An integrator wants a flying-wing observation drone for one customer, a pipeline operator with stations strung out through northern forest. It's unarmed survey work with live daylight and thermal pictures, looking from straight ahead to straight down and out to both sides. We'd build 60 a year. It has to stay up ten hours at about 70 km/h, take 4 g at full weight, and work from -40 to +50 °C. Take-off mass is 29.5 kg at most, everything included. They also want to hang up to 5 kg of sensors in the nose, and the main supply on board has to be 24 V.

There are no runways. Each station has a pneumatic catapult that accelerates the aircraft at up to 8 g. Its carriage pushes forward on two 10 mm cross bars at 352 mm centres, and carries the weight on two rubber-faced pads on the same lines, 235 mm behind the bars. The launch lane lets 6 m of span through. Landing is in a small clearing with no room for a run, and the aircraft should be fit to fly again afterwards. If the onboard control goes silent, it must still come down by itself, gently and with the engine stopped.

Between stations it rides in a van with 3.2 m of load floor. The parts that stick out will get knocked, so the crew must be able to change a damaged wing end on site with hand tools.

**Design reasoning**

**What ten hours ask for**

At 29.5 kg the weight is 289 N. With a glide ratio of 12, drag is 24 N, and at 19.4 m/s that is 470 W of thrust power. A propeller at 70 % and some 80 W of electrics bring the shaft to about 0.75 kW, or 7.5 kWh in ten hours. Batteries at 0.25 kWh/kg would weigh about 30 kg, more than the aircraft. A small four-stroke burning 0.4 kg/kWh needs 3.0 kg of petrol, which is 4.1 litres. I take a 60 cc flat twin of 3 kW, so that it also climbs, with a 150 W generator on its shaft.

The engine sits at the tail and pushes. In the nose, its propeller would turn in front of the cameras.

Span is set by the van as much as by the launch lane. At the full 6 m, a wing with its joint tube and fin would be about 3.3 m long and wouldn't go in. At 5.29 m it is about 2.9 m.

**Taking 4 g through a wing that comes off**

At 4 g each half carries 579 N, centred about 1.08 m out: 625 N m at the centreline. A wing of at least 3 kg relieves that by 3 × 39 × 1.3 = 152 N m, which leaves about 470 N m. Two 6 mm square carbon rods cross the body 69 mm apart, so each carries 470 / 0.069 = 6.8 kN, or 190 MPa.

At the seam about 275 N m is left. A 36 × 33 mm carbon tube takes it at 275,000 / 1,346 = 204 MPa. It slides 345 mm into the body and is bonded 200 mm into the wing. Flat spar tongues would need boxes fitted to them, whereas a round tube slides in a bought sleeve. Sweep puts the lift some 310 mm behind the tube, so a 10 mm pin 290 mm further aft takes about 460 N and sets the wing's incidence. A tongue and two M4 screws stop the wing sliding out.

In the wing, 15 × 2 mm carbon strips lie 79 mm apart at the root, at about 116 MPa.

**Skins for sixty aircraft**

Laminated carbon or glass sandwich would save an estimated 3 kg, but every skin needs lay-up and cure. I form ASA sheet instead, 0.45 mm on the wings and 1.3 mm on the body, and bond it to foam so that heat and air loads don't bulge it. That choice costs payload, as the check shows.

Ribs and spars are laser-cut birch plywood with slots and tenons, which line the frame up while the glue sets. Curved frames, hatches, elevons and brackets are sintered PA12: there are many shapes, often handed, and too few of each for moulds. They need thin even walls and holes to let powder out. The tank and the nose hood are large and hollow, so they are rotationally moulded in PA6. Aluminium and stainless steel are kept for bearing seats, heat and concentrated loads.

**Steering without a tail**

Two elevons a side move 25° each way, each with its own servo. At twice cruising speed and full throw, an outer elevon needs about 926 Pa × 0.048 m² × 0.11 m × 0.25 = 1.2 N m. The servo gives 1.8 N m at stall and 0.6 N m continuously, so that is a short-term load; at cruise it falls to 0.3 N m. Servo arm and horn are both 26 mm, so the torque passes one to one.

A nylon elevon shrinks about 2 mm against the wing at -40 °C. One hinge locates it, and the other floats 3 mm each way.

**Seeing past the nose**

The head hangs in a scoop under the nose. It rolls endlessly about the line of flight and tilts through 200° inside. An upright pan axis would need a taller head. Some 1.3 kg turns at about 50 mm radius; reaching 300°/s in 0.1 s takes 0.17 N m, and each direct-drive motor gives 0.25 N m. Each joint runs in two thin-section ball bearings, preloaded by a wave washer. The motor drives sit on their own sides of the joints, so the slip ring carries only supply, data and video. Stowed, the camera drum's blank back shuts the slot.

**Catapult and clearing**

At 8 g each of two milled 7075 lugs takes 1,160 N in a 12 mm throat. The centre of gravity lies 391 mm behind the bars and about 70 mm above them, so each pad carries (289 × 391 + 2,315 × 70) / (2 × 235) = 585 N, and each bar also holds its lug down with 440 N. The push acts 88 mm below the middle of each lug's four M6 bolts, so the worst bolt sees about 1.1 kN. A 3 mm aluminium plate bonded to the plywood rib shares that bearing load.

A belly landing needs a run, and a net needs equipment at every station. A 12.6 m² parachute brings the aircraft down at √(2 × 289 / (1.225 × 0.8 × 12.6)) = 6.8 m/s. An inflated cushion gives 200 mm before the fins touch, so the stop averages 6.8² / 0.4 = 116 m/s², about 12 g.

A separate trigger with its own cell watches the autopilot. It cuts the ignition, waits 2 s, opens both hatches and starts the cushion's fan. On a dead 24 V bus the cushion would stay flat, so the fan has a reserve battery of 22.2 V and 0.3 Ah: three minutes at 22 W take 1.1 of its 6.7 Wh. After landing, one 8 mm pin frees both legs of the bridle: the servo gives 4.5 N m / 14 mm = 320 N at the pin, enough to draw it under the aircraft's whole weight. The trigger drives this servo too, from its own cell, but only after a hose from the cushion has brought it more than 2 kPa. The fan reaches 0.7 kPa, so it can't free the canopy aloft; the stop presses 29.5 × 116 = 3.4 kN on 0.36 m², or 9.5 kPa.

**Keeping heat and shake off the plastic**

The engine stands on a 5 mm aluminium plate and four rubber isolators, bolted through so that it stays on if the rubber tears. The nylon shrouds float on silicone bushes, and ceramic spacers keep them off the cylinder heads. The silencer is double-walled and the header pipes are lagged.

**Wiring, building and opening up**

The generator and a heated 6 Ah battery feed a fused 24 V board. The elevons' servos are split between two 7.4 V rails. Each wing connects through a keyed plug at the seam, and its leads run through tunnels in the foam. The battery leads are laced together, so that their field doesn't turn the compass.

The frame is bonded into the lower shell, then the upper shell closes it. Tank, battery, radio and power electronics ride on screwed belly panels and come down with them. The engine, camera head and wings follow. The fin comes off with two screws, and the hinge rod can then be drawn out to free both elevons, once their links are unscrewed.

**Check against the brief**

- Take-off mass, 29.5 kg: estimated 29.4 kg with a 2 kg camera head and full tank. The margin is only 0.1 kg; to be weighed. The radio's cover plate is 1 mm thick, as 1.5 mm would add 0.09 kg, which the reserve battery and its fittings need. What the changes below add must be saved elsewhere.
- 5 kg of sensors: missed. At 26.4 kg dry with the 2 kg head, a 5 kg load leaves 0.1 kg for petrol. Each kilogram above 2 kg displaces a kilogram of fuel and, 0.8 m ahead of the centre of gravity, moves it about 27 mm forward, so the trim has to be tested too. For 5 kg and a full tank the skins must be laminated despite the lay-up, in glass near the aerials, and the balance worked out anew. The estimated saving of 3 kg barely covers the 26.4 + 3 + 3 − 29.5 = 2.9 kg that is missing, so it must be proved on the scales.
- Ten hours at 70 km/h: to be tested; it rests on the glide ratio and the engine's consumption. The 3.0 kg of petrol cover level flight alone; what climb and reserve need has to be worked out.
- 4 g: not shown yet. The carbon's 204 MPa at most must be set against its makers' compressive strengths; the bonded joints are to be load-tested.
- View: partly missed. The nose's lower edge is 207 mm ahead of the head's centre, and the thermal lens reaches 42 mm above its axis, so it sees clear only from about 11° below the horizon. The daylight camera clears the nose at about 2°. To the sides the scoop's edge costs it about 10°. The head must hang 207 × tan 11° = 40 mm lower, more for the field of view, with a deeper belly round its mount, and still clear the catapult.
- Live pictures: open. The radio's range has to be worked out for the distance between stations, which we must ask the buyer.
- -40 to +50 °C: to be tested, above all the bonds between ASA, foam and carbon. Isolators and tank fittings are nitrile rubber, whose common grades stiffen near -30 °C, so a low-temperature grade must be ordered. The reserve battery lies on the panel that cools the regulators, some 25 K above the air. At +50 °C that is up to 75 °C, and its lithium polymer cells bear about 60 °C. The battery must therefore move off the panel.
- 24 V: met by the main bus, with 25.2 V from the generator's regulator and 22.2 V nominal from the battery.
- Catapult: the lugs and rests match the carriage, with 12 mm throats for the 10 mm bars at 352 mm centres and the rests 235 mm behind; the 8 g push is to be tested. The propeller reaches 221 mm below the bars, so its way past the carriage must be worked out, from a drawing that the buyer has yet to give. The screw heads stand 2.4 mm proud of the wear plates and press into the rubber; they must be countersunk.
- Span within 6 m: met, 5.29 m over the fins.
- Van, 3.2 m: met; the longest piece is about 2.9 m.
- Landing unharmed: missed as yet. The propeller has no brake, and a blade that stops upright reaches 48 mm below the fin tips. A stop that parks the blades level before touchdown has to be worked out; then the landing is to be tested. The drift under the canopy must also be reckoned against the clearing's size, which the brief doesn't give.
- Coming down by itself: to be tested. Nothing shows that the propeller stands still within the 2 s, so its stop must act before the hatches open. A broken ground-safety lead leaves the trigger armed; I prefer that to a parachute that stays shut. Safety on the ground is therefore missed as yet: a flagged safety pin must hold the top hatch shut there, and keep the ignition off while it is in. How it grips the hatch and blocks the ignition has to be worked out. Fan and release servo work without the 24 V bus and the autopilot. A treetop may press the cushion hard enough to free the canopy there. How the trigger tells it from the ground must be settled before release, and belongs in the test.
- Changing a damaged wing end on site: met. The fins change with two screws each, but the wing tips that hold them are bonded. A damaged tip therefore means changing the whole wing, which two M4 screws hold, so the van carries a spare for each side.
- Sixty a year: the processes suit it, except for the laminated skins. Our shop laminates none, so they must be bought in.

The model that follows doesn't have the safety pin, propeller stop, cooler place for the reserve battery, countersunk wear-plate screws, lower head, laminated skins and low-temperature rubber yet. The design needs the first four before we release it to fly, and the other three before we deliver.

design.py (build123d, millimetres) builds the pieces and their assembly, and ends with product, the parts list, where each made piece names the folder of its shop programs. Its other words: bodies: what moves as one, the first standing still; joins: how the copies of a body hold; joints: a tree, each at 0 in the pose drawn; stops: copies that meet at the end of a range; loops: pins that close a linkage; cables: drawn only; order: each copy with the way it comes from, and how far; show: about six seconds of the product at work; stands: false if it is held, hung or bolted down; yearly: how many are made in a year; spec: the ratings, loads, sizes and flows of such a product; drives: what moves each axis; tools: tool points with their payload; balances: it walks, flies, swims or balances; tolerances: datums, sizes and fits that matter, by piece. Part 1 of 6:

FILE: design.py
"""Flying wing observation drone: swept tailless wing, camera head under the nose, flat-twin pusher engine.

Aircraft datum: the tip of the nose; x toward the left wing, y aft, z up from the centre body's chord plane.
"""

import math
from functools import cache
from itertools import accumulate

from build123d import *


HANG = 241.4  # chord plane above the floor, with the fins' tips on it
UP, DOWN = 1, -1  # the upper and the lower skin
LEFT, RIGHT = 1, -1
SIDES = (LEFT, RIGHT)
BOND = 0.1  # glue line
PAINT = 0.05  # the coat under a flange or a screw's head
SEAM = 0.6  # gap round a cover

# Planform and aerofoil
ROOT_X, ROOT_LE, ROOT_TE = 510, 660, 1420  # the wing joint
ROOT_GAP = 1.5  # the dark root ribs stand so far out of their skins
LE_SWEEP, TE_SWEEP, TAIL_SWEEP = 28, 18.8, 26.7
DIHEDRAL, WASHOUT = 1.8, 40  # degrees; rise of the trailing edge at the tip, mm
TIP_CAMBER = 5  # more camber at the tip, so that the wing trims at its cruising lift with level elevons
TIP_X = 2480
RAKE_X, RAKE_SLOPE, RAKE_BLEND = 2350, 0.54, 28  # where the leading edge sweeps further back, by how much, and how gently
THICK, CAMBER, REFLEX = 0.11, 0.17, 0.72  # thickness and reflexed camber line
TE_HALF = 1.4  # half the trailing edge's thickness
WING_SKIN, FIN_SKIN, BODY_SKIN = 0.45, 1.0, 1.3  # formed ASA, bonded to foam cores, as the shop laminates no glass or carbon

# Centre body
HOOD_Y, FIREWALL_Y = 436, 1450
NOTCH = [(112, FIREWALL_Y), (178, 1587)]  # the engine's cut-out in the trailing edge
APEX = 100  # the two sides' edges round into each other within this of the centreline
STRAKE = [(-60, 165), (0, 185), (60, 165), (105, 130), (135, 88), (150, 54), (158, 37), (168, 24), (181, 14), (195, 8), (212, 3), (240, 0), (600, 0)]  # x, edge ahead of the straight leading edge
KEEL = [(200, 120, 106, 4.2), (436, 109, 118, 4.2), (500, 102, 131, 3.5), (560, 96, 155, 2.8), (670, 89, 210, 2.4), (850, 82, 226, 2.8), (1060, 76, 224, 3.3), (1290, 68, 190, 3.2), (1450, 68, 182, 3.1), (1700, 68, 176, 3.1)]  # y, depth, half width, fullness
CROWN = [(200, 98, 150, 2.6), (436, 102, 156, 2.6), (560, 105, 190, 2.8), (700, 105, 235, 3), (1060, 98, 240, 3.4), (1290, 86, 212, 4), (1450, 72, 184, 4), (1700, 60, 176, 4)]  # the same on top

# Nose hood
HOOD = [(0, 3, 2), (3, 14, 9), (9, 25, 16), (20, 38, 25), (38, 53, 35), (82, 78, 53), (150, 103, 72), (240, 124, 88), (330, 139, 97), (390, 148, 100), (HOOD_Y - SEAM, 158, 102)]  # y, half width, height
HOOD_CHINE, HOOD_WALL = 18, 1.8  # depth under the chord plane at the seam
SCOOP = [(95, 8, 10), (98, 25, 17), (105, 43, 25), (117, 61, 35), (135, 74, 45), (165, 84, 59), (230, 91, 81), (330, 94, 93), (450, 97, 97)]  # y, half width, roof above the camera's axis

# Tip fins
BEND_R, FIN_DROOP, FIN_LENGTH, FIN_CAP = 75, 70, 258, 12
FIN_ROOT, FIN_TIP = (1880, 2140), (2250, 2408)  # leading and trailing edge of the straight blade
FIN_THICK = 0.09
FIN_TONGUE, FIN_TONGUE_Y, FIN_FIT = (80, 16, 30), 1900, 0.25  # a fin plugs into its wing tip: width, thickness and length
SPIGOT, SPIGOT_WALL, BEND_WALL = 20, 1.4, 1.1

# Elevons
HINGE_CHORD = 0.745
ELEVONS = {"inner": (1682, 1992), "outer": (1995, 2425)}  # from x to x
ELEVON_GAP, ELEVON_WALL, ELEVON_THROW, COVE = 3, 1.0, 25, 7
ELEVON_RELIEF = {"inner": (1.5, 3), "outer": (0, 0)}  # its ends stand back by so much, because the swept hinge swings them toward their neighbours

# Camera head
CAMERA_Y, CAMERA_Z = 302, -13  # where the two axes cross
HEAD_R, BAND_R, BAND_W, HEAD_REAR, HEAD_WALL = 76, 80, 66, 392, 2

# Engine and propeller
THRUST_Z, PROP_Y, PROP_R, PROP_TURN = -10, 1740, 279, 7  # 22 x 14 inch propeller
BLADE = [(18, 24, 18), (45, 32, 13), (80, 43, 9), (130, 48, 6.5), (180, 43, 5), (230, 32, 3.5), (265, 21, 2.4), (PROP_R, 10, 1.5)]  # radius, chord, thickness
PROP_PITCH = 356
SHROUD = [(1529, 62, 126, -18, 14), (1537, 55, 141, -36, 31), (1556, 53, 154, -72, 43), (1578, 53, 160, -94, 46), (1592, 53, 160, -90, 46), (1614, 53, 158, -75, 46), (1660, 52, 156, -68, 43), (1702, 52, 153, -64, 36), (1716, 58, 147, -57, 28)]  # y, x from and to, z from and to
SHROUD_WALL, SHROUD_CORNER = 1.5, 18
MOUTH, MOUTH_SIZE, MOUTH_LEAN = (104, 1553, -63), (92, 64), 29  # middle, size, degrees under the line of flight
COWL = [(1457, -68), (1480, -85), (1549, -113), (1602, -122)]  # the centre cover's underside: y, z
COWL_W, COWL_TOP = 100, -52

# Standard parts
CAP_HEAD = {3: 5.5, 4: 7, 5: 8.5, 6: 10}  # ISO 4762
BUTTON_HEAD = {3: (5.7, 1.65), 4: (7.6, 2.2)}  # ISO 7380
LOCK_NUT = {3: (5.5, 4), 4: (7, 5), 5: (8, 6.2), 6: (10, 7)}  # ISO 10511
WASHER = {3: (7, 0.5), 4: (9, 0.8), 5: (10, 1), 6: (12, 1.6)}  # ISO 7089
LARGE_WASHER_HOLE, LARGE_WASHER_D, LARGE_WASHER_T = 4.3, 12, 1  # ISO 7093, M4
CLEAR = {3: 3.4, 4: 4.5, 5: 5.5, 6: 6.6}  # ISO 273 clearance holes
INSERT = (5, 6)  # heat-set, M4
TAPPING_HEAD = {2.9: (5.5, 2.4)}  # ISO 7049
TAPPING, TAPPING_LENGTH, PILOT, BOSS = 2.9, 9.5, 2.3, 7.5
STUD, STANDOFF, STANDOFF_THREAD = (3, 8), (4.2, 12), 5  # self-clinching, M3: shank and length; their heads are pressed flush into the sheet

# Centre frame: each web's rear or inboard face
PLY, THICK_PLY, LAP_Z, SPAR_LAP_Z, TENON = 3, 6, 10, -6, 40
MORTISE = 4.5  # the narrowest slot that the laser cuts in thick plywood
BULKHEAD_Y, FRONT_SPAR_Y, PARTITION_Y, MAIN_SPAR_Y = 468, 655, 906, 975
BAY_WALL_Y, REAR_SPAR_Y = 1057, 1308
BEARER_X, BAY_SIDE_X, INNER_RIB_X, FRAME_X = 55, 116, 165, 190
TRAY_Z, TRAY_X, TRAY_REAR, DECK_Z, DECK_TENON_X = -48, 72, 606, -25, 70
RIB_WAY, FIREWALL_WAY, FIREWALL_SLOT, GROMMET_WALL = (919, -10), (102, 10), (40, 22), 1.5  # holes for cables
SPAR_WAY, SPAR_WAY_Z, HOSE_Z = (206, 280), -15, 56  # the same in the main spar, and the level of the fuel hoses
ANCHOR_X, ANCHOR_Z, ANCHOR_TENON, UPPER_DECK_Z, BRIDLE_WAY_Z = 16, (14, 90), (26, 66), 57, 76  # what takes the parachute's pull
CENTRE_CAP, CENTRE_CAP_Z, CENTRE_CAP_ROOM = 6, {UP: 40, DOWN: -29}, 9  # square carbon rods: side, level of the underside, and length of the holes that they are threaded through
BODY_CORE, CORE_NOSE_Y, CORE_TAIL, CORE_CORNER = 15, 700, 30, 93  # foam behind the shells: thickness, front edge at the wing joint, gap to the trailing edge, and the corner left free for cables
NOSE_LAP, NOSE_LAP_T = 18, 1.2  # behind the shells' joint at the leading edge

# Wing joint
JOINER_D, JOINER_WALL, SLEEVE_D, JOINER_Y, JOINER_Z = 36, 1.5, 38, 949.9, 14
SLEEVE_X = (INNER_RIB_X - 2, ROOT_X, 712)
BLOCK_H, BLOCK_WALL, BLOCK_LAP = 56, 2.5, 38  # the root block: its height, its walls, and its laps on rib and sleeve
PIN_D, PIN_LENGTH, PIN_Y, PIN_Z, DOUBLER_D = 10, 30, 1240, -1, 34
PLUG_D, PLUG_FLAT, PLUG_Y, PLUG_Z = 20, 8.5, 1080, 5
LOCK_X, LOCK_YS = 492, (773, 820)
LOCK_SEAT, TONGUE_Z, TONGUE_T, TONGUE_EDGE = -26.5, -12, 5, 12

# Wing structure
SPAR_CHORD, SPAR_TENON, CAP_W, CAP_T = 0.22, (6, 36), 15, 2
SPAR_HOLES = (900, 2180, 17)  # from x to x, and how many
SKIN_END, SKIN_TILT = 2286, 3.4  # the rake would lift the skins' edges off their forming tables, so the tip is printed
TIP_WALL, TIP_LAP, TIP_WEB = 1.0, 36, 1.4
TIP_SPLIT_Y, ELEVON_SPLIT_X, HATCH_SPLIT_Y, SPLIT_LAP = 2002, 2290, 1028, 12  # bonded laps under the paint, so that long pieces lie flat in the printer
NOSE_STRIP, CORE_WALL, CORE_ROOF = 8, 9, 3  # the leading edge's depth; the foam left round a tunnel, and over a servo
TUNNELS = [(0.07, 0.18), (0.26, 0.37), (0.39, 0.5), (0.52, 0.64)]  # through the cores, in parts of the chord
HINGE_REACH, HINGE_ROD, HINGE_TONGUE, HINGE_PEG = 22, 3, 4.4, 6  # rear spar to hinge line
ROD_START, ROD_LENGTH = 1680, 876  # with the fin off, the hinge rod's end stands out to be gripped
HINGES = {"inner": (1730, 1945), "outer": (2060, 2375)}
LOCATING_HINGES, HINGE_FLOAT = (HINGES["inner"][1], HINGES["outer"][0]), 3  # an elevon is 2 shorter at -40 C, so its other hinge floats by so much each way

# Servos: standard 40 x 20 case, holes at 49.5 x 10, 25-tooth spline
SERVO_X, SERVO_W, SERVO_Z, SERVO_EARS, SERVO_EAR_T = (-30.3, 10.1), 20, (-26.7, 10), 54.5, 2.5
SERVO_HOLES = [(x, y) for x in (-34.85, 14.65) for y in (-5, 5)]
SPLINE_D, SPLINE_TEETH, SPLINE_Z = 5.9, 25, (11.6, 15.4)
ARM, RELEASE_ARM, LATCH_ARM, ARM_FACE, ARM_T = 26, 14, 36, 16.6, 3
POST_W, POST_DEPTH, FOOT_Y, FOOT_HOLES = 9, 12, 13.3, (-45, 25)
BALL_D, BALL_Z, BALL_TOP, EYE_LENGTH = 7, 5, 9, 19
PUSHROD, LINK, SHORT_PUSHROD, SHORT_LINK = 75, 90, 35, 50  # a link is measured from ball to ball
SERVO_SUNK = 17  # a wing servo's axis under the skin
LINKAGES = {"inner": (1850, 1658, UP), "outer": (2012, 1714, DOWN)}  # ball's x, servo's y, side
FAIRING = [(-40, 3, 2), (-36, 8, 7), (-26, 12.5, 15), (-10, 14, 19), (10, 14, 19.5), (26, 13.5, 19)]  # along, half width, height

# Covers: x from and to, y from and to, screws across and along
MIDDLE_PANEL = (-140, 140, 1060, 1290, 4, 3)
RADIO_PLATE = (-462, -229, 989, 1279, 4, 5)
POWER_PANEL = (229, 462, 989, 1279, 4, 5)
BATTERY_PANEL = (-431, -273, 760, 913, 4, 4)
AVIONICS_PANEL = (-75, 75, 490, 606, 3, 3)
REAR_PANEL = (-100, 100, 1322, 1430, 4, 2)  # over the fuel hoses, the vent's nipple and the bridle eye's nuts
SERVO_PANELS = {"inner": (1790, 1925, 1612, 1688, 2, 2), "outer": (1945, 2085, 1662, 1742, 2, 2)}
PANEL_CORNER, SCREW_INSET, FRAME_LAP, FRAME_T, LEDGE = 6, 7, 7, 1.6, 13
PLATE_T, POWER_PLATE_T, POWER_PLATE_SUNK = 1, 1, 1.8  # the two aluminium covers; the power panel's seat under the skin
SERVO_COVER_T, SERVO_LEDGE, SERVO_CORNER, SERVO_RIB = 2, 4, 24, (1.6, 10)  # the frame's opening; the rib's width and depth
RADIO_SCREWS = [(x, y) for x in (-370, -321) for y in (1161, 1180, 1217)]
RADIO_STUDS = [(x, y) for x in (-383, -273) for y in (1090, 1144)]

# Hatches: half width, front, rear
BELLY_HATCH, HATCH_TAB, HATCH_CORNER = (144, 668, 1052), (50, 650), 14
TOP_HATCH, BRIDLE_NOTCH = (118, 650, 966), (46, 15)
HATCH_HINGE_X, HATCH_REACH, HATCH_SUNK, HATCH_OPEN = 40, 37, 6.2, 70
LATCH_X, LATCH_Y, LATCH_LIFT = -8, 638.7, 0.5
LATCH_CAP = (34, 560, 648, 9)  # half width, front, rear, height
LATCH_HOOD, HOOD_RAMP, LATCH_SEAL = (-56, 10, 588, 649, 7.5), 30, (14, 20, 2.5)  # over the top latch: x and y from and to, and height; its sloping front; the sponge washer under the shell
HATCH_BOX, BOX_CELLS, BOX_WALL, BOX_ARM = (113, 664, 890, 83), 4, 0.9, (54, 59)  # the top hatch's second wall: half width, front, rear, level; its cells each way; its arms from x to x
PACK_TOP, PILOT_SPRING = 80, 40  # the packed canopy's top, and the newtons with which its pilot chute presses on the hatch
TETHER_HOLE, TETHER_EYE = (-142, 800), (-132, 850)  # the belly hatch's cord, in the deck and on the hatch
CUSHION_HOSE = (90, -42)  # where the hose from the cushion to the trigger passes the front spar

# Belly fittings
LUG_Y, LUG_T, LUG_Z, LUG_THROAT = (681, 741), 10, -86, 12
LUG_TOP, LUG_BOLTS = 58, [(y, z) for y in (692, 730) for z in (-9, 49)]
LUG_EYES, LUG_EYE_D = [(sum(LUG_Y) / 2, z) for z in (-32, -6, 20, 46)], 20  # lightening holes
LUG_PLATE_T, LUG_PLATE_EDGE, KEY_HOLE = 3, 10, 14  # the plate under the bolts' heads, and the holes that they are reached through
LUG_PIN, LUG_PIN_AT, LUG_SOCKET = (4, 28), (700, -58), (5, 8, 712)  # the pin that points inboard; the hole underneath, its depth and y
REST_X, REST_Y, REST_W, REST_Z, WEAR_PLATE, WEAR_SCREWS = 176, (918, 985), 24, -64, (18, 46, 2), (944, 974)
STRIP, STRIP_W, STRIP_T, STRIP_END = ((153, 1005), (222, 1460)), 13, 2, (30, 7)
MAIN_SWITCH, IGNITION_SWITCH, BAY_DRAIN = (-177, 574), (-123, 552), (0, 473)
POLE_X, TAB_PITCH = 4.5, 9.5  # the ignition switch's two rows of three tabs
AERIAL_SOCKET, TANK_VENT = (213, 1005), (140, 1384)
PITOT_X, PITOT_D, PITOT_OUT, PITOT_DROOP = -422, 6, 74, 10
HOOD_TABS, HOOD_SCREW_Y, HOOD_POSTS = (-95, -57, -19, 19, 57, 95), 449, [(side * 126, 10) for side in SIDES]

# Inside the centre body
TANK_W, TANK_Y, TANK_Z, TANK_CORNER, TANK_WALL = 244, (1077, 1273), (-48, 62), 30, 2  # 4.1 litres of petrol under 0.5 of air
STRAP_YS, STRAP_W, STRAP_T, CRADLE_WALL, CRADLE_RISE = (1135, 1215), 20, 1.2, 1.6, 18
TANK_DRAINS = [(side * 20, 1268) for side in SIDES]  # through the middle panel
FILLER_Y, FILLER_D, FILLER_BORE, FILLER_TOP, FILLER_HOLE = 1175, 36, 24, 98, 42
TANK_PORTS, PORT_D = [(-36, 1236), (50, 1114)], 8  # feed and vent
ELBOW_REACH, FILL_Z, SLEEVE_BORE, SLEEVE_FLANGE = 8, 48, 20, 1.5  # into the tank; the filler's sleeve ends at the level of 4.1 litres, 6 under the vent
FAN_AT, FAN_SIDE, FAN_DEPTH, FAN_PITCH, FAN_BORE = (72, 937.5), 60, 38, 50, 57
LACE_HOLES = [(side * 90, y) for side in SIDES for y in (700, 760, 820, 880)]  # the cushion's neck is bonded to the deck, and its base laced through these
AUTOPILOT, AUTOPILOT_Y, AUTOPILOT_HOLES = (100, 72, 34), 540, (84, 56)
TRIGGER, TRIGGER_Y = (60, 15, 34), 585
BATTERY, BATTERY_Z = (122, 82, 50), -31
BOARD, BOARD_T, BOARD_CORNER, BOARD_INSET, BOARD_AT = (120, 80), 1.6, 3, 5, (330, 1058)
TERMINALS = {  # on the board: x, y and the turn of the mouth from -y
    "battery": (-54, -16, -90), "generator": (-54, 12, -90), "servos A": (-18, 34, 180), "servos B": (16, 34, 180), "ignition": (34, 34, 180),
    "blower": (-36, -34, 0), "stop": (-12, -34, 0), "radio": (12, -34, 0), "autopilot": (35, -34, 0), "trigger": (54, 0, 90), "reserve": (54, 22, 90),
}
REGULATOR, REGULATOR_AT = (62, 38, 18), (330, 1160)
CHARGER, CHARGER_AT = (60, 36, 20), (263, 1165)  # the generator's regulator
IGNITION, IGNITION_AT = (72, 46, 24), (330, 1228)
RESERVE, RESERVE_AT = (56, 32, 24), (426, 1200)  # the cushion blower's own battery
RADIO_BOX, RADIO_FLANGE = (-31, 66, -98, 42, 26), 6.5  # about its plate's middle: x and y from and to, and height; the flange round its studs
AERIAL, VIDEO_AERIAL = (14, 120, 1), (14, 60, 1)
RELEASE_Y, RELEASE_Z, RELEASE_D, RELEASE_STROKE, RELEASE_SWING = 945, 45, 8, 15, 32
RELEASE_X, RELEASE_GAP, RELEASE_TAIL, RELEASE_COLUMNS, RELEASE_ROWS = (-58, 22), (-4, 5), -35, (-13, 14), (34.5, 51.5)
RELEASE_BOLTS = [(x, z) for x in RELEASE_COLUMNS for z in RELEASE_ROWS]
RELEASE_FRONT, RELEASE_BASE, RELEASE_TOP, RELEASE_STEP = 935, 29, 57, (-22, 39)
RELEASE_BUSH, BACKING_T, BACKING_W = (10, 12), 5, 10
SADDLE_AT, SADDLE_R, SADDLE_CHEEK, SADDLE_TAIL = (967, 92), 11, 2.5, 992  # where the bridle turns aft
EYE_Z, EYE_D, EYE_W, EYE_T, EYE_BOLTS = 77, 12, 24, 5, [(0, 32), (0, 54)]  # the bridle's rear eye
EYE_BUSH = (8.5, 16, 2)  # bore, flange and its thickness

# Gimbal joint, twice the same: z from the housing's front face
JOINT_D, JOINT_LENGTH, JOINT_PCD, JOINT_CAP, SPIGOT_D, CARRIER_T = 62, 27, 56, 4, 44, 3.5
FLANGE_D, FLANGE_Z, FLANGE_PCD, SHAFT_BORE, SHAFT_END = 38, 8, 24, 13, -39
FRONT_BEARING, REAR_BEARING = (30, 37, 4), (20, 27, 4)  # 6706 and 6704
PRELOAD = (23.8, 26.7, 1.4)  # the wave washer as fitted
STATOR_D, STATOR_BORE, STATOR_Z, ROTOR_D, ROTOR_BORE = 50, 35, (-19, -11), 33.8, 26
TILT_X, YOKE_Y, YOKE_T, SHELF_Z = 24, 391, 4, -16
INLAY_W, INLAY_T, INLAY_REAR, INLAY_CORNER = 57, 0.5, 376, 8  # the sunk field in the head's band
SLOT_W, SLOT_FROM, SLOT_REAR = 53, 36, 62  # the cameras' slot, stowed upward: from so many degrees under the line of flight, to so far behind the axis; its front end makes a seam across the band
DRUM_R, DRUM_W, DRUM_WALL, DRUM_FLAT, DRUM_FACE = 77.2, 56, 1.2, 62, 3
ZOOM_PANE, THERMAL_PANE, PANE_T = 42, 26, 2
BASE_D, BASE_REAR, RING_REAR, RING_WALL, POST_PCD, BASE_SCREW_Y = 150, 428, 447, 2.5, 130, 421
DAMPERS = [(side * x, z) for side in SIDES for x, z in ((84, -24), (58, 52))]
WEIGHT_X, WEIGHT_D, WEIGHT_LENGTH, WEIGHT_BOSS = -55, 28, 50, 4
ZOOM, THERMAL_CAMERA = (40, 76, 42), (28, 34, 28)
CONVERTER, CONVERTER_SPOT, CONVERTER_BOSS, DRUM_WAY = (30, 18, 8), (28, -40), 8, (12, -26)  # the cameras' supply on the drum's lid, and the hole for its cable

# Engine and its mount
ISOLATORS = [(side * 66, z) for side in SIDES for z in (-46, 52)]
ISOLATOR_D, ISOLATOR_H, ISOLATOR_NECK = 22, 12, 12
TEE_BARREL, TEE_PCD, TEE_PILOT = 6.5, 14, 2.5
ENGINE_BOLTS = [(side * 34, THRUST_Z + z) for side in SIDES for z in (-26, 26)]
MOUNT_Y, MOUNT_T, ENGINE_Y, CYLINDER_Y, HEAD_X = FIREWALL_Y + ISOLATOR_H, 5, 1540, 1620, 140
ROCKER_X, ROCKER_Y, ROCKER_Z, ROCKER_D = 107, 1568, 34, 34
SILENCER, PIPE_X, PIPE_Y, PIPE_D = (42, 1606, 1680, -100, -52), 112, 1641, 12  # half width, front, rear, bottom, top
PIPE_Z, PIPE_BEND, PIPE_END, LAGGING_D = -88, 14, 34, 16
PORT_FLANGE, PORT_PITCH, GASKET_T, STUB_X = (38, 16, 3), 26, 1, 50
SHROUD_SCREWS, COWL_SCREWS = [(y, THRUST_Z) for y in (1600, 1636)], [(y, -60) for y in (1558, 1588)]
SHROUD_SPACER, FLOOR_SPACER, SHROUD_SEAT = 12, 20, (20, 15)  # ceramic spacers; a grommet's seat in the shroud and its recess
SHROUD_GROMMET, SHROUD_SLEEVE = (9, 3, 14, 2), (6, 12, 1)  # groove and flanges of its two halves; barrel and flange
SHROUD_STUD, LIP_PAD = (134, 1616, -77), (76, 1584, -92)
HUB_D, HUB_T, HUB_BORE, HUB_PCD, CLAMP_T = 50, 24, 10, 32, 5
SPINNER_D, SPINNER_LENGTH, SHAFT_TIP = 22, 22, 16
THROTTLE_X, THROTTLE_Z, THROTTLE_SWING = -10, 38, 75

RISING = (Align.CENTER, Align.CENTER, Align.MIN)
X, Y, Z = Vector(1, 0, 0), Vector(0, 1, 0), Vector(0, 0, 1)


def tan(degrees):
    return math.tan(math.radians(degrees))


def sin(degrees):
    return math.sin(math.radians(degrees))


def cos(degrees):
    return math.cos(math.radians(degrees))


def ease(t):
    t = min(max(t, 0), 1)
    return t * t * (3 - 2 * t)


def spaced(a, b, count):
    return [a + (b - a) * k / (count - 1) for k in range(count)]


def read(rows, at, column=1):
    """A fair curve through a column of a table, which never overshoots its rows."""
    k = max(min(sum(row[0] <= at for row in rows) - 1, len(rows) - 2), 0)
    near = (max(k - 1, 0), k, min(k + 1, len(rows) - 2))
    before, here, after = ((rows[i + 1][column] - rows[i][column]) / (rows[i + 1][0] - rows[i][0]) for i in near)
    p, q = (2 * rate * here / (rate + here) if rate * here > 0 else 0 for rate in (before, after))
    step = rows[k + 1][0] - rows[k][0]
    t = (at - rows[k][0]) / step
    return rows[k][column] + step * (here * t * t * (3 - 2 * t) + p * t * (1 - t) ** 2 + q * t * t * (t - 1))


# ---------------------------------------------------------------- the loft lines


def half_thickness(u):
    """The NACA four-digit thickness at u of the chord, for a section as thick as it is long."""
    u = max(u, 0)
    return 5 * (0.2969 * math.sqrt(u) - 0.126 * u - 0.3516 * u**2 + 0.2843 * u**3 - 0.1036 * u**4)


def aerofoil(y, front, rear, side):
    u = (y - front) / (rear - front)
    return (rear - front) * (THICK * half_thickness(u) + side * CAMBER * u * (1 - u) * (REFLEX - u)) + TE_HALF * u


def outboard(x):
    """The distance from the centreline, rounded off where the two sides meet."""
    return abs(x) if abs(x) > APEX else (x * x + APEX**2) / (2 * APEX)


def leading_edge(x):
    return ROOT_LE + (outboard(x) - ROOT_X) * tan(LE_SWEEP)


def trailing_edge(x):
    return ROOT_TE + (x - ROOT_X) * tan(TE_SWEEP)


def chord_point(x, u):
    return leading_edge(x) + u * (trailing_edge(x) - leading_edge(x))


class Surface:
    """One side of a streamlined body: a height over its chord surface, between a front and a rear edge."""

    points, seam = 25, BOND  # half the joint between the two sides

    def __init__(self, side):
        self.side = side

    def chord_z(self, x, y):
        return 0

    def sunk(self, x, y, depth):
        """The height of the surface that lies depth under this one."""
        h, step = self.height(x, y), 1e-3
        if not depth:
            return h
        steep = math.hypot(1, (self.height(x + step, y) - h) / step, (self.height(x, y + step) - h) / step)
        return math.sqrt(max(h * h - 2 * depth * h * steep + depth * depth, 0)) if h > depth else 0

    def at(self, x, y, depth=0):
        return Vector(x, y, self.chord_z(x, y) + self.side * max(self.sunk(x, y, depth), self.seam))

    def plane(self, x, y, depth=0):
        """The tangent plane there, its z pointing out of the aircraft."""
        along, aft = self.at(x + 1, y) - self.at(x - 1, y), self.at(x, y + 1) - self.at(x, y - 1)
        return Plane(self.at(x, y), along, along.cross(aft) * self.side).offset(-depth)

    def seat(self, x, y, r, depth=0):
        """The plane on which a flange of radius r comes to rest: on the skin or, given the skin's depth, behind it."""
        plane = self.plane(x, y, depth)
        rim = (plane.from_local_coords((r * cos(a), r * sin(a))) for a in range(0, 360, 30))
        rises = [0, *(plane.to_local_coords(self.at(p.X, p.Y, depth)).Z for p in rim)]
        return plane.offset(min(rises) if depth else max(rises))

    def nose(self, x, depth):
        ahead, behind = self.front(x), self.front(x) + 40
        for _ in range(30 if depth else 0):
            middle = (ahead + behind) / 2
            ahead, behind = (ahead, middle) if self.sunk(x, middle, depth) else (middle, behind)
        return ahead

    def line(self, x, depth=0, short=0):
        """Points from nose to tail, closer together round the nose."""
        front, rear = self.nose(x, depth), self.rear(x) - short
        return [self.at(x, front + (rear - front) * (1 - cos(a)) / (1 - cos(130)), depth) for a in spaced(0, 130, self.points)]


class Body(Surface):
    """The centre body: the wing's aerofoil, drawn forward into the strakes and swelling into keel and crown."""

    points = 41

    def front(self, x):
        return leading_edge(x) - read(STRAKE, abs(x))

    def rear(self, x):
        return ROOT_TE + (ROOT_X - outboard(x)) * tan(TAIL_SWEEP)

    def height(self, x, y):
        x = abs(x)
        wing = aerofoil(y, leading_edge(x) - read(STRAKE, x) * ease((900 - y) / 380), self.rear(x), self.side)
        if self.side == DOWN:
            wing *= 1 - 0.6 * ease((620 - y) / 220) * ease((280 - x) / 140)  # the strakes are flat underneath
        swell, width, full = (read(CROWN if self.side == UP else KEEL, y, column) for column in (1, 2, 3))
        blend = max(1 - (x / width) ** full, 0) ** 2.5 * ease((y - self.front(x)) / 120)
        return wing + (swell - wing) * blend


class Wing(Surface):
    """The left outer wing, with dihedral, washout and a raked tip."""

    def front(self, x):
        return leading_edge(x) + RAKE_SLOPE * RAKE_BLEND * math.log1p(math.exp((x - RAKE_X) / RAKE_BLEND))

    def rear(self, x):
        return trailing_edge(x)

    def height(self, x, y):
        return aerofoil(y, self.front(x), self.rear(x), self.side)

    def chord_z(self, x, y):
        u = (y - self.front(x)) / (self.rear(x) - self.front(x))
        return (x - ROOT_X) * (tan(DIHEDRAL) + u * (WASHOUT + 4 * TIP_CAMBER * (1 - u)) / (TIP_X - ROOT_X))


class Fin(Surface):
    """The straight blade of a tip fin, laid flat: x runs from the bend to the tip."""

    def front(self, x):
        return FIN_ROOT[0] + (FIN_TIP[0] - FIN_ROOT[0]) * x / FIN_LENGTH

    def rear(self, x):
        return FIN_ROOT[1] + (FIN_TIP[1] - FIN_ROOT[1]) * x / FIN_LENGTH

    def height(self, x, y):
        chord = self.rear(x) - self.front(x)
        u = (y - self.front(x)) / chord
        return chord * FIN_THICK * half_thickness(u) + TE_HALF * u


BODY, WING, FIN = ({side: kind(side) for side in (UP, DOWN)} for kind in (Body, Wing, Fin))
BACK, BELLY = BODY[UP], BODY[DOWN]


def fair(points):
    return Edge.make_spline(points, parameters=list(range(len(points))))


def loop(*runs):
    """A closed wire: a spline through each run of points, and straight lines from run to run."""
    edges = []
    for run, following in zip(runs, runs[1:] + runs[:1]):
        if len(run) > 1:
            edges.append(fair(run))
        if (run[-1] - following[0]).length > 1e-6:
            edges.append(Edge.make_line(run[-1], following[0]))
    return Wire(edges)


def even(points, start, end, count):
    """Stations between which a section's points travel equally far: a loft through uneven sections bulges."""
    fine = spaced(start, end, 6 * count)
    rows = [points(t) for t in fine]
    run = [0, *accumulate(sum((q - p).length for p, q in zip(a, b)) for a, b in zip(rows, rows[1:]))]
    return [read(list(zip(run, fine)), s) for s in spaced(0, run[-1], count)]


def lofted(runs, start, end, count):
    """A solid through the sections runs(t), each a list of runs of points."""
    return Solid.make_loft([loop(*runs(t)) for t in even(lambda t: sum(runs(t), []), start, end, count)])


def sheet(lines):
    return Shell.make_loft([Wire([fair(points)]) for points in lines], ruled=len(lines) == 2).face()


def between(outer, inner):
    """The solid between two sheets whose edges correspond."""
    rims = [Face.make_surface_from_curves(a, b) for a, b in zip(outer.edges(), inner.edges())]
    return Solid(Shell([outer, inner, *rims])).fix()


def skin(surface, stations, wall):
    """A shell of even wall, lofted through chordwise sections."""
    return between(*(sheet([surface.line(x, depth) for x in stations]) for depth in (0, wall)))


def patch(surface, x0, x1, y0, y1, outer, inner, step=14):
    """The layer between two depths under a surface, over a rectangle."""
    ys = spaced(y0, y1, max(round((y1 - y0) / 30), 5))
    xs = spaced(x0, x1, max(round((x1 - x0) / step / 2), 2) * 2)
    return between(*(sheet([[surface.at(x, y, depth) for y in ys] for x in xs]) for depth in (outer, inner)))


BODY_STATIONS = even(BELLY.line, 0, ROOT_X + 20, 54)
BODY_STATIONS = [-x for x in BODY_STATIONS[:0:-1]] + BODY_STATIONS
WING_STATIONS = even(WING[UP].line, ROOT_X + ROOT_GAP, SKIN_END, 45)
THROUGH = Plane.XY.offset(-300)  # sketches that are cut through the whole aircraft start here
DEEP = 600


# ---------------------------------------------------------------- modelling helpers and standard parts


def block(x0, x1, y0, y1, z0, z1, mode=Mode.ADD):
    with Locations(((x0 + x1) / 2, (y0 + y1) / 2, (z0 + z1) / 2)):
        Box(abs(x1 - x0), abs(y1 - y0), abs(z1 - z0), mode=mode)


def rounds(places, d, z0, z1, mode=Mode.ADD):
    """A cylinder from z0 to z1 on the z axis of each place."""
    with Locations(*places), Locations((0, 0, (z0 + z1) / 2)):
        Cylinder(d / 2, abs(z1 - z0), mode=mode)


def holes(places, d, z0, z1):
    rounds(places, d, z0, z1, Mode.SUBTRACT)


def turned(*profile):
    """A body of revolution about z, from the (diameter, z) corners of its section."""
    with BuildPart() as body:
        with BuildSketch(Plane.XZ):
            Polygon(*[(d / 2, z) for d, z in profile], align=None)
        revolve(axis=Axis.Z)
    return body.part


def ring(bore, d, z0, z1, edge=0):
    with BuildPart() as body:
        add(turned((bore, z0), (d, z0), (d, z1), (bore, z1)))
        if edge:
            chamfer(body.edges().filter_by(GeomType.CIRCLE), edge)
    return body.part


def facing(origin, z, x=None):
    z = Vector(z)
    return Plane(origin, x or (Y if abs(z.X) > 0.9 else X - z * z.X), z)


def shifted(plane, x=0, y=0, z=0, turn=0):
    return Plane(plane.location * Location((x, y, z), (0, 0, turn)))


def flipped(plane, z=0):
    return Plane(plane.offset(z).origin, plane.x_dir, -plane.z_dir)


def across(vector):
    return Vector(-vector.X, vector.Y, vector.Z)


def both(*planes):
    """Places on the left, then their mirror images, for pieces that are symmetric about their own XZ plane."""
    return [*planes, *(Plane(across(p.origin), across(p.x_dir), across(p.z_dir)) for p in planes)]


def both_flat(plane, thick):
    """The same for a flat piece, which is turned over."""
    return [plane, flipped(both(plane)[1], thick)]


def circle_of(pcd, count=4, start=45):
    return [(pcd / 2 * cos(start + 360 * k / count), pcd / 2 * sin(start + 360 * k / count)) for k in range(count)]


def ears(size):
    return [(side * (size[0] / 2 + 5), 0) for side in SIDES]


def on(plane, points, z=0):
    return [shifted(plane, x, y, z) for x, y in points]


def up_to(part, way, level):
    """What lies short of a level, measured along a way."""
    with BuildPart() as piece:
        add(part)
        split(bisect_by=Plane(way * level, z_dir=way), keep=Keep.BOTTOM)
    return piece.part


def lap_strip(surface, x0, x1, y, wall, aft):
    """It grows from inside the wall on one side of y, and reaches aft (1) or forward (-1) under the wall on the other."""
    with BuildPart() as strip:
        add(patch(surface, x0, x1, *sorted((y - aft * 5, y + aft * SPLIT_LAP)), wall + BOND, 2 * wall + BOND, step=6))
        add(patch(surface, x0 + 0.5, x1 - 0.5, *sorted((y - aft * 4.5, y - aft * 2 * BOND)), wall / 2, 1.5 * wall, step=6))
    return strip.part


def nested(part, lay):
    """A long piece as it lies across the printer's chamber."""
    with BuildPart() as piece:
        add(lay * part)
    return piece.part


CENTRE = [Plane.XY]


def make_cap_screw(d, length):
    head = CAP_HEAD[d]
    with BuildPart() as screw:
        add(turned((0, -length), (0.76 * d, -length), (d, 0.12 * d - length), (d, 0), (head, 0), (head, 0.9 * d), (head - 0.2 * d, d), (0, d)))
        with BuildSketch(Plane.XY.offset(d)):
            RegularPolygon(0.4 * d, 6, major_radius=False)
        extrude(amount=-0.55 * d, mode=Mode.SUBTRACT)
    return screw.part


def make_button_screw(d, length):
    head, tall = BUTTON_HEAD[d]
    with BuildPart() as screw:
        add(turned((0, -length), (0.76 * d, -length), (d, 0.12 * d - length), (d, 0), (head, 0), (head, 0.25 * tall), (0.55 * head, tall), (0, tall)))
        with BuildSketch(Plane.XY.offset(tall)):
            RegularPolygon(0.32 * d, 6, major_radius=False)
        extrude(amount=-0.6 * tall, mode=Mode.SUBTRACT)
    return screw.part


def make_countersunk_screw(d, length):
    with BuildPart() as screw:
        add(turned((0, -length), (0.8 * d, -length), (d, 0.1 * d - length), (d, -0.62 * d), (2.24 * d, 0), (0, 0)))
        with BuildSketch():
            RegularPolygon(0.33 * d, 6, major_radius=False)
        extrude(amount=-0.4 * d, mode=Mode.SUBTRACT)
    return screw.part


def countersinks(places, d, depth):
    with Locations(*places):
        add(turned((0, -depth), (CLEAR[d], -depth), (CLEAR[d], CLEAR[d] / 2 - 1.12 * d), (2.24 * d, 0), (0, 0)), mode=Mode.SUBTRACT)


def make_tapping_screw(d, length):
    (head, tall), tip = TAPPING_HEAD[d], -length
    with BuildPart() as screw:
        add(turned((0, tip), (0.2 * d, tip), (d, tip + 0.8 * d), (d, 0), (head, 0), (head, 0.6 * tall), (0.65 * head, tall), (0, tall)))
        with Locations((0, 0, tall)):
            Box(2.8, 0.7, 2.4, mode=Mode.SUBTRACT)
            Box(0.7, 2.8, 2.4, mode=Mode.SUBTRACT)
    return screw.part


def make_nut(d, flats, tall, collar=0):
    with BuildPart() as nut:
        with BuildSketch():
            RegularPolygon(flats / 2, 6, major_radius=False)
        extrude(amount=tall - collar)
        rounds(CENTRE, flats - 0.3, 0, tall)
        holes(CENTRE, d, 0, tall)
    return nut.part


def make_lock_nut(d):
    flats, tall = LOCK_NUT[d]
    return make_nut(d, flats, tall, 0.35 * tall)


def make_washer(d):
    return ring(d * 1.07, WASHER[d][0], 0, WASHER[d][1])


def make_dowel(d, length):
    return turned((0, 0), (0.8 * d, 0), (d, 0.1 * d), (d, length - 0.1 * d), (0.8 * d, length), (0, length))


def make_tee_nut():
    """M5 x 8; its four prongs stand in holes that are drilled for them, as birch plywood asks."""
    with BuildPart() as nut:
        add(turned((5, -6.8), (TEE_BARREL, -6.8), (TEE_BARREL, 0), (17, 0), (17, 1.2), (5, 1.2)))
        with BuildSketch(*(Plane.XZ.rotated((0, 0, 90 * k)) for k in range(4))):
            Polygon((TEE_PCD / 2 - 1, 0), (TEE_PCD / 2 + 0.6, -5), (TEE_PCD / 2 + 1, 0), align=None)
        extrude(amount=0.6, both=True)
    return nut.part


def make_buffer(size, d, stud):
    """A rubber mount that stands on z = 0, with a stud at each end."""
    end = size + stud
    return turned((0, -stud), (d - 1, -stud), (d, 0.5 - stud), (d, 0), (size, 0), (size, size), (d, size), (d, end - 0.5), (d - 1, end), (0, end))


# ---------------------------------------------------------------- servos and ball links


class Servo:
    """Where a servo sits: z of its plane is the output's axis, and its arm points along the vector given."""

    def __init__(self, plane, arm, reach=ARM):
        self.plane, self.arm = plane, Plane(plane.origin, arm, plane.z_dir)
        self.screws = on(plane, SERVO_HOLES, SERVO_EAR_T)
        self.ball = shifted(self.arm, reach, 0, ARM_FACE)
        self.bolts = [facing(plane.from_local_coords((x, FOOT_Y - PLY, -POST_DEPTH / 2)), -plane.y_dir) for x in FOOT_HOLES]

    def mirrored(self):
        return Servo(both(self.plane)[1], across(self.arm.x_dir))


def make_servo_case(gear_boss=True):
    (x0, x1), (low, top) = SERVO_X, SERVO_Z
    with BuildPart() as case:
        block(x0, x1, -SERVO_W / 2, SERVO_W / 2, low, top)
        fillet(case.edges().filter_by(Axis.Z), 1)
        with BuildSketch(), Locations(((x0 + x1) / 2, 0)):
            RectangleRounded(SERVO_EARS, SERVO_W, 1.6)
        extrude(amount=SERVO_EAR_T)
        holes(SERVO_HOLES, 4.4, 0, SERVO_EAR_T)
        rounds(CENTRE, 13, top, SPLINE_Z[0])
        if gear_boss:
            rounds([(-8, 0)], 10, top, SPLINE_Z[0])
        holes(CENTRE, SPLINE_D + 0.1, SPLINE_Z[0] - 2, SPLINE_Z[0])
    return case.part


def spline_section(play):
    return [(r * cos(180 * k / SPLINE_TEETH), r * sin(180 * k / SPLINE_TEETH)) for k, r in enumerate((SPLINE_D / 2 + play, SPLINE_D / 2 - 0.3 + play) * SPLINE_TEETH)]


def make_servo_output():
    low, top = SPLINE_Z
    with BuildPart() as output:
        rounds(CENTRE, SPLINE_D, low - 2, low + 0.4)
        with BuildSketch(Plane.XY.offset(top)):
            Polygon(*spline_section(0), align=None)
        extrude(amount=low - top)
        holes(CENTRE, 3, top - 5.4, top)
    return output.part


def make_servo_arm(reach):
    with BuildPart() as arm:
        rounds(CENTRE, 9, SPLINE_Z[0] + 0.5, ARM_FACE)
        with BuildSketch(Plane.XY.offset(ARM_FACE)):
            SlotCenterPoint((reach / 2, 0), (reach, 0), 7)
        extrude(amount=-ARM_T)
        with BuildSketch(Plane.XY.offset(SPLINE_Z[1])):
            Polygon(*spline_section(0.02), align=None)
        extrude(amount=-5, mode=Mode.SUBTRACT)
        holes(CENTRE, 3.2, 0, ARM_FACE)
        holes([(reach, 0)], 3, 0, ARM_FACE)
    return arm.part


def servo_posts(foot):
    """The two posts that a servo's ears are screwed to; they reach to y = foot."""
    with BuildPart() as posts:
        for face, way in zip(SERVO_X, (-1, 1)):
            block(face + 0.3 * way, face + (0.3 + POST_W) * way, -math.copysign(SERVO_W / 2, foot), foot, -POST_DEPTH, 0)
        holes(SERVO_HOLES, PILOT, -POST_DEPTH, 0)
    return posts.part


def make_servo_bracket():
    with BuildPart() as bracket:
        add(servo_posts(FOOT_Y))
        block(FOOT_HOLES[0] - 5, FOOT_HOLES[1] + 5, SERVO_W / 2 + 0.3, FOOT_Y, -POST_DEPTH, 0)
        for x in FOOT_HOLES:
            block(x - 5, x + 5, FOOT_Y - PLY, FOOT_Y, -POST_DEPTH, 0)
        holes(Servo(Plane.XY, X).bolts, CLEAR[3], -PLY, 0)
    return bracket.part


def make_link_ball():
    with BuildPart() as ball:
        rounds(CENTRE, 4.4, 0, BALL_TOP)
        with Locations((0, 0, BALL_Z)):
            Sphere(BALL_D / 2)
        holes(CENTRE, 3.1, 0, BALL_TOP)
    return ball.part


def make_link_eye():
    shank = [facing((0, 0, 0), X)]
    with BuildPart() as eye:
        rounds(CENTRE, 10, -1.8, 1.8)
        block(0, 8, -2.8, 2.8, -1.8, 1.8)
        rounds(shank, 6, 6, EYE_LENGTH)
        Sphere(BALL_D / 2 + 0.03, mode=Mode.SUBTRACT)
        holes(shank, 3, 6.5, EYE_LENGTH)
    return eye.part


def make_pushrod(length):
    return turned((0, 0), (3, 0), (3, -length), (0, -length))


class Link:
    """A pushrod between the seats of two balls."""

    def __init__(self, *seats, rod=PUSHROD):
        self.seats, self.ends = seats, [seat.offset(BALL_Z).origin for seat in seats]
        self.along = (self.ends[1] - self.ends[0]).normalized()
        square = (seats[0].z_dir - self.along * seats[0].z_dir.dot(self.along)).normalized()
        self.eyes = [Plane(end, self.along * way, square) for end, way in zip(self.ends, (1, -1))]
        self.rod = Plane((self.ends[0] + self.ends[1]) / 2 + self.along * (rod / 2), square, self.along)
        self.nuts = [Plane(eye.origin + eye.x_dir * EYE_LENGTH, eye.y_dir, eye.x_dir) for eye in self.eyes]
        self.screws = [seat.offset(BALL_TOP) for seat in seats]


# ---------------------------------------------------------------- covers and their frames


class Panel:
    """A screwed cover that lies flush in a skin, on a frame that is bonded behind the opening."""

    def __init__(self, surface, sizes, wall=BODY_SKIN, thick=BODY_SKIN + BOND):
        self.surface, self.wall, self.thick, self.sizes = surface, wall, thick, sizes
        x0, x1, y0, y1, across_count, along_count = sizes
        self.centre = ((x0 + x1) / 2, (y0 + y1) / 2)
        xs, ys = spaced(x0 + SCREW_INSET, x1 - SCREW_INSET, across_count), spaced(y0 + SCREW_INSET, y1 - SCREW_INSET, along_count)
        self.spots = [(x, y) for x in xs for y in ys if x in (xs[0], xs[-1]) or y in (ys[0], ys[-1])]
        self.screws = [surface.plane(x, y) for x, y in self.spots]

    def prism(self, grow=0, corner=0):
        x0, x1, y0, y1 = self.sizes[:4]
        with BuildPart() as prism:
            with BuildSketch(THROUGH), Locations(self.centre):
                RectangleRounded(x1 - x0 + 2 * grow, y1 - y0 + 2 * grow, corner or max(PANEL_CORNER + grow, 2))
            extrude(amount=DEEP)
        return prism.part

    def layer(self, outer, inner, grow):
        x0, x1, y0, y1 = self.sizes[:4]
        with BuildPart() as layer:
            add(patch(self.surface, x0 - 12, x1 + 12, y0 - 12, y1 + 12, outer, inner))
            add(self.prism(grow), mode=Mode.INTERSECT)
        return layer.part

    def cover(self):
        with BuildPart() as cover:
            add(self.layer(0, self.thick, -SEAM))
            holes(self.screws, CLEAR[3], -3, 1)
        return cover.part

    def frame(self, ledge, corner=0):
        top = self.wall + BOND
        with BuildPart() as frame:
            add(self.layer(top, self.thick + FRAME_T, FRAME_LAP))
            add(self.prism(-ledge, corner), mode=Mode.SUBTRACT)
            if self.thick > top:
                add(self.layer(-1, self.thick, 0), mode=Mode.SUBTRACT)
            rounds(self.screws, BOSS, -TAPPING_LENGTH - 1, -self.thick - 0.3)
            holes(self.screws, PILOT, -TAPPING_LENGTH - 2, 0)
        return frame.part


class Plate(Panel):
    """A flat aluminium cover in the belly, which is the heat sink of what it carries; its frame has a flat seat, so deep under the skin."""

    def __init__(self, sizes, thick, sunk=BODY_SKIN):
        super().__init__(BELLY, sizes, thick=thick)
        self.plane = BELLY.plane(*self.centre, sunk)
        self.holes = self.local(self.spots)
        self.screws = on(self.plane, self.holes, thick)

    def local(self, spots):
        return [(x - self.centre[0], self.centre[1] - y) for x, y in spots]

    def inside(self, spot, z=0, turn=0):
        """A place over the inner face."""
        return shifted(flipped(self.plane), spot[0] - self.centre[0], spot[1] - self.centre[1], z, turn)

    def outline(self, grow):
        x0, x1, y0, y1 = self.sizes[:4]
        RectangleRounded(x1 - x0 + 2 * grow, y1 - y0 + 2 * grow, max(PANEL_CORNER + grow, 2))

    def cover(self, screws=(), clinched=()):
        """clinched: the diameter and the places of each kind of stud or standoff."""
        with BuildPart() as plate:
            with BuildSketch():
                self.outline(-SEAM)
                pierce([*self.holes, *screws], CLEAR[3])
                for d, places in clinched:
                    pierce([tuple(self.plane.to_local_coords(place.origin))[:2] for place in places], d)
            extrude(amount=self.thick)
        return plate.part

    def frame(self, ledge):
        top, seats = self.wall + BOND, on(self.plane, self.holes)
        with BuildPart() as frame:
            add(self.layer(top, top + FRAME_T, FRAME_LAP))
            add(self.prism(-3), mode=Mode.SUBTRACT)
            for grow, depth, mode in ((-SEAM, -6, Mode.ADD), (-0.1, 6, Mode.SUBTRACT), (-ledge, -7, Mode.SUBTRACT)):
                with BuildSketch(self.plane):
                    self.outline(grow)
                extrude(amount=depth, mode=mode)
            rounds(seats, BOSS, -TAPPING_LENGTH, 0)
            holes(seats, PILOT, -TAPPING_LENGTH, 0)
        return frame.part


PANELS = {
    "middle": Panel(BELLY, MIDDLE_PANEL), "radio": Plate(RADIO_PLATE, PLATE_T), "power": Plate(POWER_PANEL, POWER_PLATE_T, POWER_PLATE_SUNK), "battery": Panel(BELLY, BATTERY_PANEL),
    "avionics": Panel(BACK, AVIONICS_PANEL), "rear": Panel(BACK, REAR_PANEL),
}
SERVO_COVERS = {which: Panel(WING[DOWN], sizes, WING_SKIN, SERVO_COVER_T) for which, sizes in SERVO_PANELS.items()}


# ---------------------------------------------------------------- centre body: shells and hood

PITOT = facing((PITOT_X, BACK.front(PITOT_X), 0), (0, -cos(PITOT_DROOP), -sin(PITOT_DROOP)))

HOOD_SCREWS = [BACK.plane(x, HOOD_SCREW_Y) for x in HOOD_TABS]
LUG_X = INNER_RIB_X + THICK_PLY
LOCK_SCREWS = both(*(facing((LOCK_X, y, LOCK_SEAT), -Z) for y in LOCK_YS))
FITTINGS = {"main switch": BELLY.seat(*MAIN_SWITCH, 13), "ignition switch": BELLY.seat(*IGNITION_SWITCH, 8), "bay drain": BELLY.seat(*BAY_DRAIN, 4), "aerial socket": BELLY.seat(*AERIAL_SOCKET, 5), "tank vent": BELLY.seat(*TANK_VENT, 4)}
DRILLED = {  # holes square to the skins, or along the pitot tube: place and diameter
    DOWN: [(FITTINGS["ignition switch"], 12.2), (FITTINGS["bay drain"], 4.1), (FITTINGS["aerial socket"], 6.5), (FITTINGS["tank vent"], 4.1), (PITOT, PITOT_D + 0.1)],
    UP: [*((place, CLEAR[3]) for place in HOOD_SCREWS), (PITOT, PITOT_D + 0.1)],
}


def notch_outline():
    (x0, y0), (x1, y1) = NOTCH
    half = [(x0, y0), (2 * x1 - x0, 2 * y1 - y0)]
    return half + [(-x, y) for x, y in half[::-1]]


def hatch_outline(side, grow=0):
    half, front, rear = TOP_HATCH if side == UP else BELLY_HATCH
    with BuildSketch() as outline:
        with Locations((0, (front + rear) / 2)):
            RectangleRounded(2 * (half + grow), rear - front + 2 * grow, HATCH_CORNER + grow)
        if side == DOWN:
            with Locations((0, front)):
                RectangleRounded(2 * (HATCH_TAB[0] + grow), 2 * (front - HATCH_TAB[1] + grow), 3 + grow)
    return outline.sketch


def window(panel):
    x0, x1, y0, y1 = panel.sizes[:4]
    with Locations(panel.centre):
        RectangleRounded(x1 - x0, y1 - y0, PANEL_CORNER)


def body_openings(side):
    """All that the router cuts out of a centre shell, in plan."""
    with BuildSketch() as openings:
        Polygon(*notch_outline(), align=None)
        fillet(openings.vertices().group_by(Axis.Y)[0], 4)
        add(hatch_outline(side))
        for panel in PANELS.values():
            if panel.surface.side == side:
                window(panel)
        with Locations((LATCH_X, LATCH_Y)):
            Circle(7)
        if side == UP:
            with Locations((0, FILLER_Y)):
                Circle(FILLER_HOLE / 2)
        else:
            with Locations(*[(way * (LUG_X + LUG_T / 2), sum(LUG_Y) / 2) for way in SIDES]):
                RectangleRounded(LUG_T + 2, LUG_Y[1] - LUG_Y[0] + 2, 2)
            with Locations(*[(place.origin.X, place.origin.Y) for place in LOCK_SCREWS]):
                Circle(4.5)
            with Locations(MAIN_SWITCH):
                RectangleRounded(13.8, 20, 2)
    return openings.sketch


def body_shell(side):
    with BuildPart() as shell:
        add(skin(BODY[side], BODY_STATIONS, BODY_SKIN))
        block(ROOT_GAP - ROOT_X, ROOT_X - ROOT_GAP, HOOD_Y, PROP_Y, -DEEP / 2, DEEP / 2, Mode.INTERSECT)
        extrude(THROUGH * body_openings(side), DEEP, mode=Mode.SUBTRACT)
        for place, d in DRILLED[side]:
            holes([place], d, -5, 3)
    return shell.part


def make_upper_shell():
    return body_shell(UP)


def make_lower_shell():
    return body_shell(DOWN)


def hood_form(wall):
    """The centre body's front section, scaled down toward the nose."""
    _, full_width, full_height = HOOD[-1]
    shape = [(cos(a), BACK.height(full_width * cos(a), HOOD_Y) / full_height) for a in spaced(0, 180, 21)[1:-1]]

    def runs(y):
        width, height = (read(HOOD, y, k) - wall * math.hypot(1, read(HOOD, y + 0.5, k) - read(HOOD, max(y - 0.5, 0), k)) for k in (1, 2))
        outside = read(HOOD, y)
        depth = max(HOOD_CHINE * outside / full_width, 2)
        chin = [Vector(width * cos(a), y, 1.05 * wall - depth * math.sqrt(1 - (width * cos(a) / outside) ** 2)) for a in spaced(180, 0, 21)]
        return [[chin[-1], *(Vector(width * u, y, height * v) for u, v in shape), chin[0]], chin]

    return lofted(runs, 1.3 * wall, HOOD[-1][0] - wall, 30)


def scoop_form(wall):
    def runs(y):
        slopes = [read(SCOOP, y + 1, k) - read(SCOOP, y, k) for k in (1, 2)]
        ahead = wall * sum(m / math.hypot(1, m) for m in slopes) / 2
        width, roof = (read(SCOOP, y, k) + wall * math.hypot(1, m) - ahead * m for k, m in enumerate(slopes, 1))
        return [[Vector(width * cos(a), y - ahead, CAMERA_Z + roof * sin(a)) for a in spaced(-40, 220, 21)]]

    return lofted(runs, SCOOP[0][0], SCOOP[-1][0], 30)


HOOD_VENT = facing((108, HOOD_Y - SEAM, 42), Y)
POSTS = [facing((x, BULKHEAD_Y, z), Y) for x, z in HOOD_POSTS]


def hood_body(wall):
    with BuildPart() as body:
        add(hood_form(wall))
        add(scoop_form(wall), mode=Mode.SUBTRACT)
    return body.part


def make_nose_hood():
    with BuildPart() as hood:
        add(hood_body(0))
        add(hood_body(HOOD_WALL), mode=Mode.SUBTRACT)
        holes([HOOD_VENT], 8, -5, 0)
    return hood.part


def make_hood_lip():
    """Bonded to the hood's back; it slides under the upper shell."""
    half, front, top = HOOD_TABS[-1] + 8, HOOD_Y - SEAM + BOND, BODY_SKIN + BOND
    with BuildPart() as lip:
        add(patch(BACK, -half, half, front, HOOD_SCREW_Y + 7, top, 4.5, step=5))
        add(patch(BACK, 1 - half, half - 1, front, front + 2, 3, 10))
        rounds(HOOD_SCREWS, BOSS, -TAPPING_LENGTH - 1, -3)
        holes(HOOD_SCREWS, PILOT, -TAPPING_LENGTH - 2, 0)
    return lip.part


def make_hood_post():
    """Bonded to the hood's back, low down; it bears on the bulkhead, and takes the hood's weight off the lip."""
    foot, end = HOOD_Y - SEAM + BOND - BULKHEAD_Y, -THICK_PLY - PAINT
    return turned((0, foot), (22, foot), (22, foot + 2), (11, foot + 6), (11, end - 1), (9, end), (0, end))
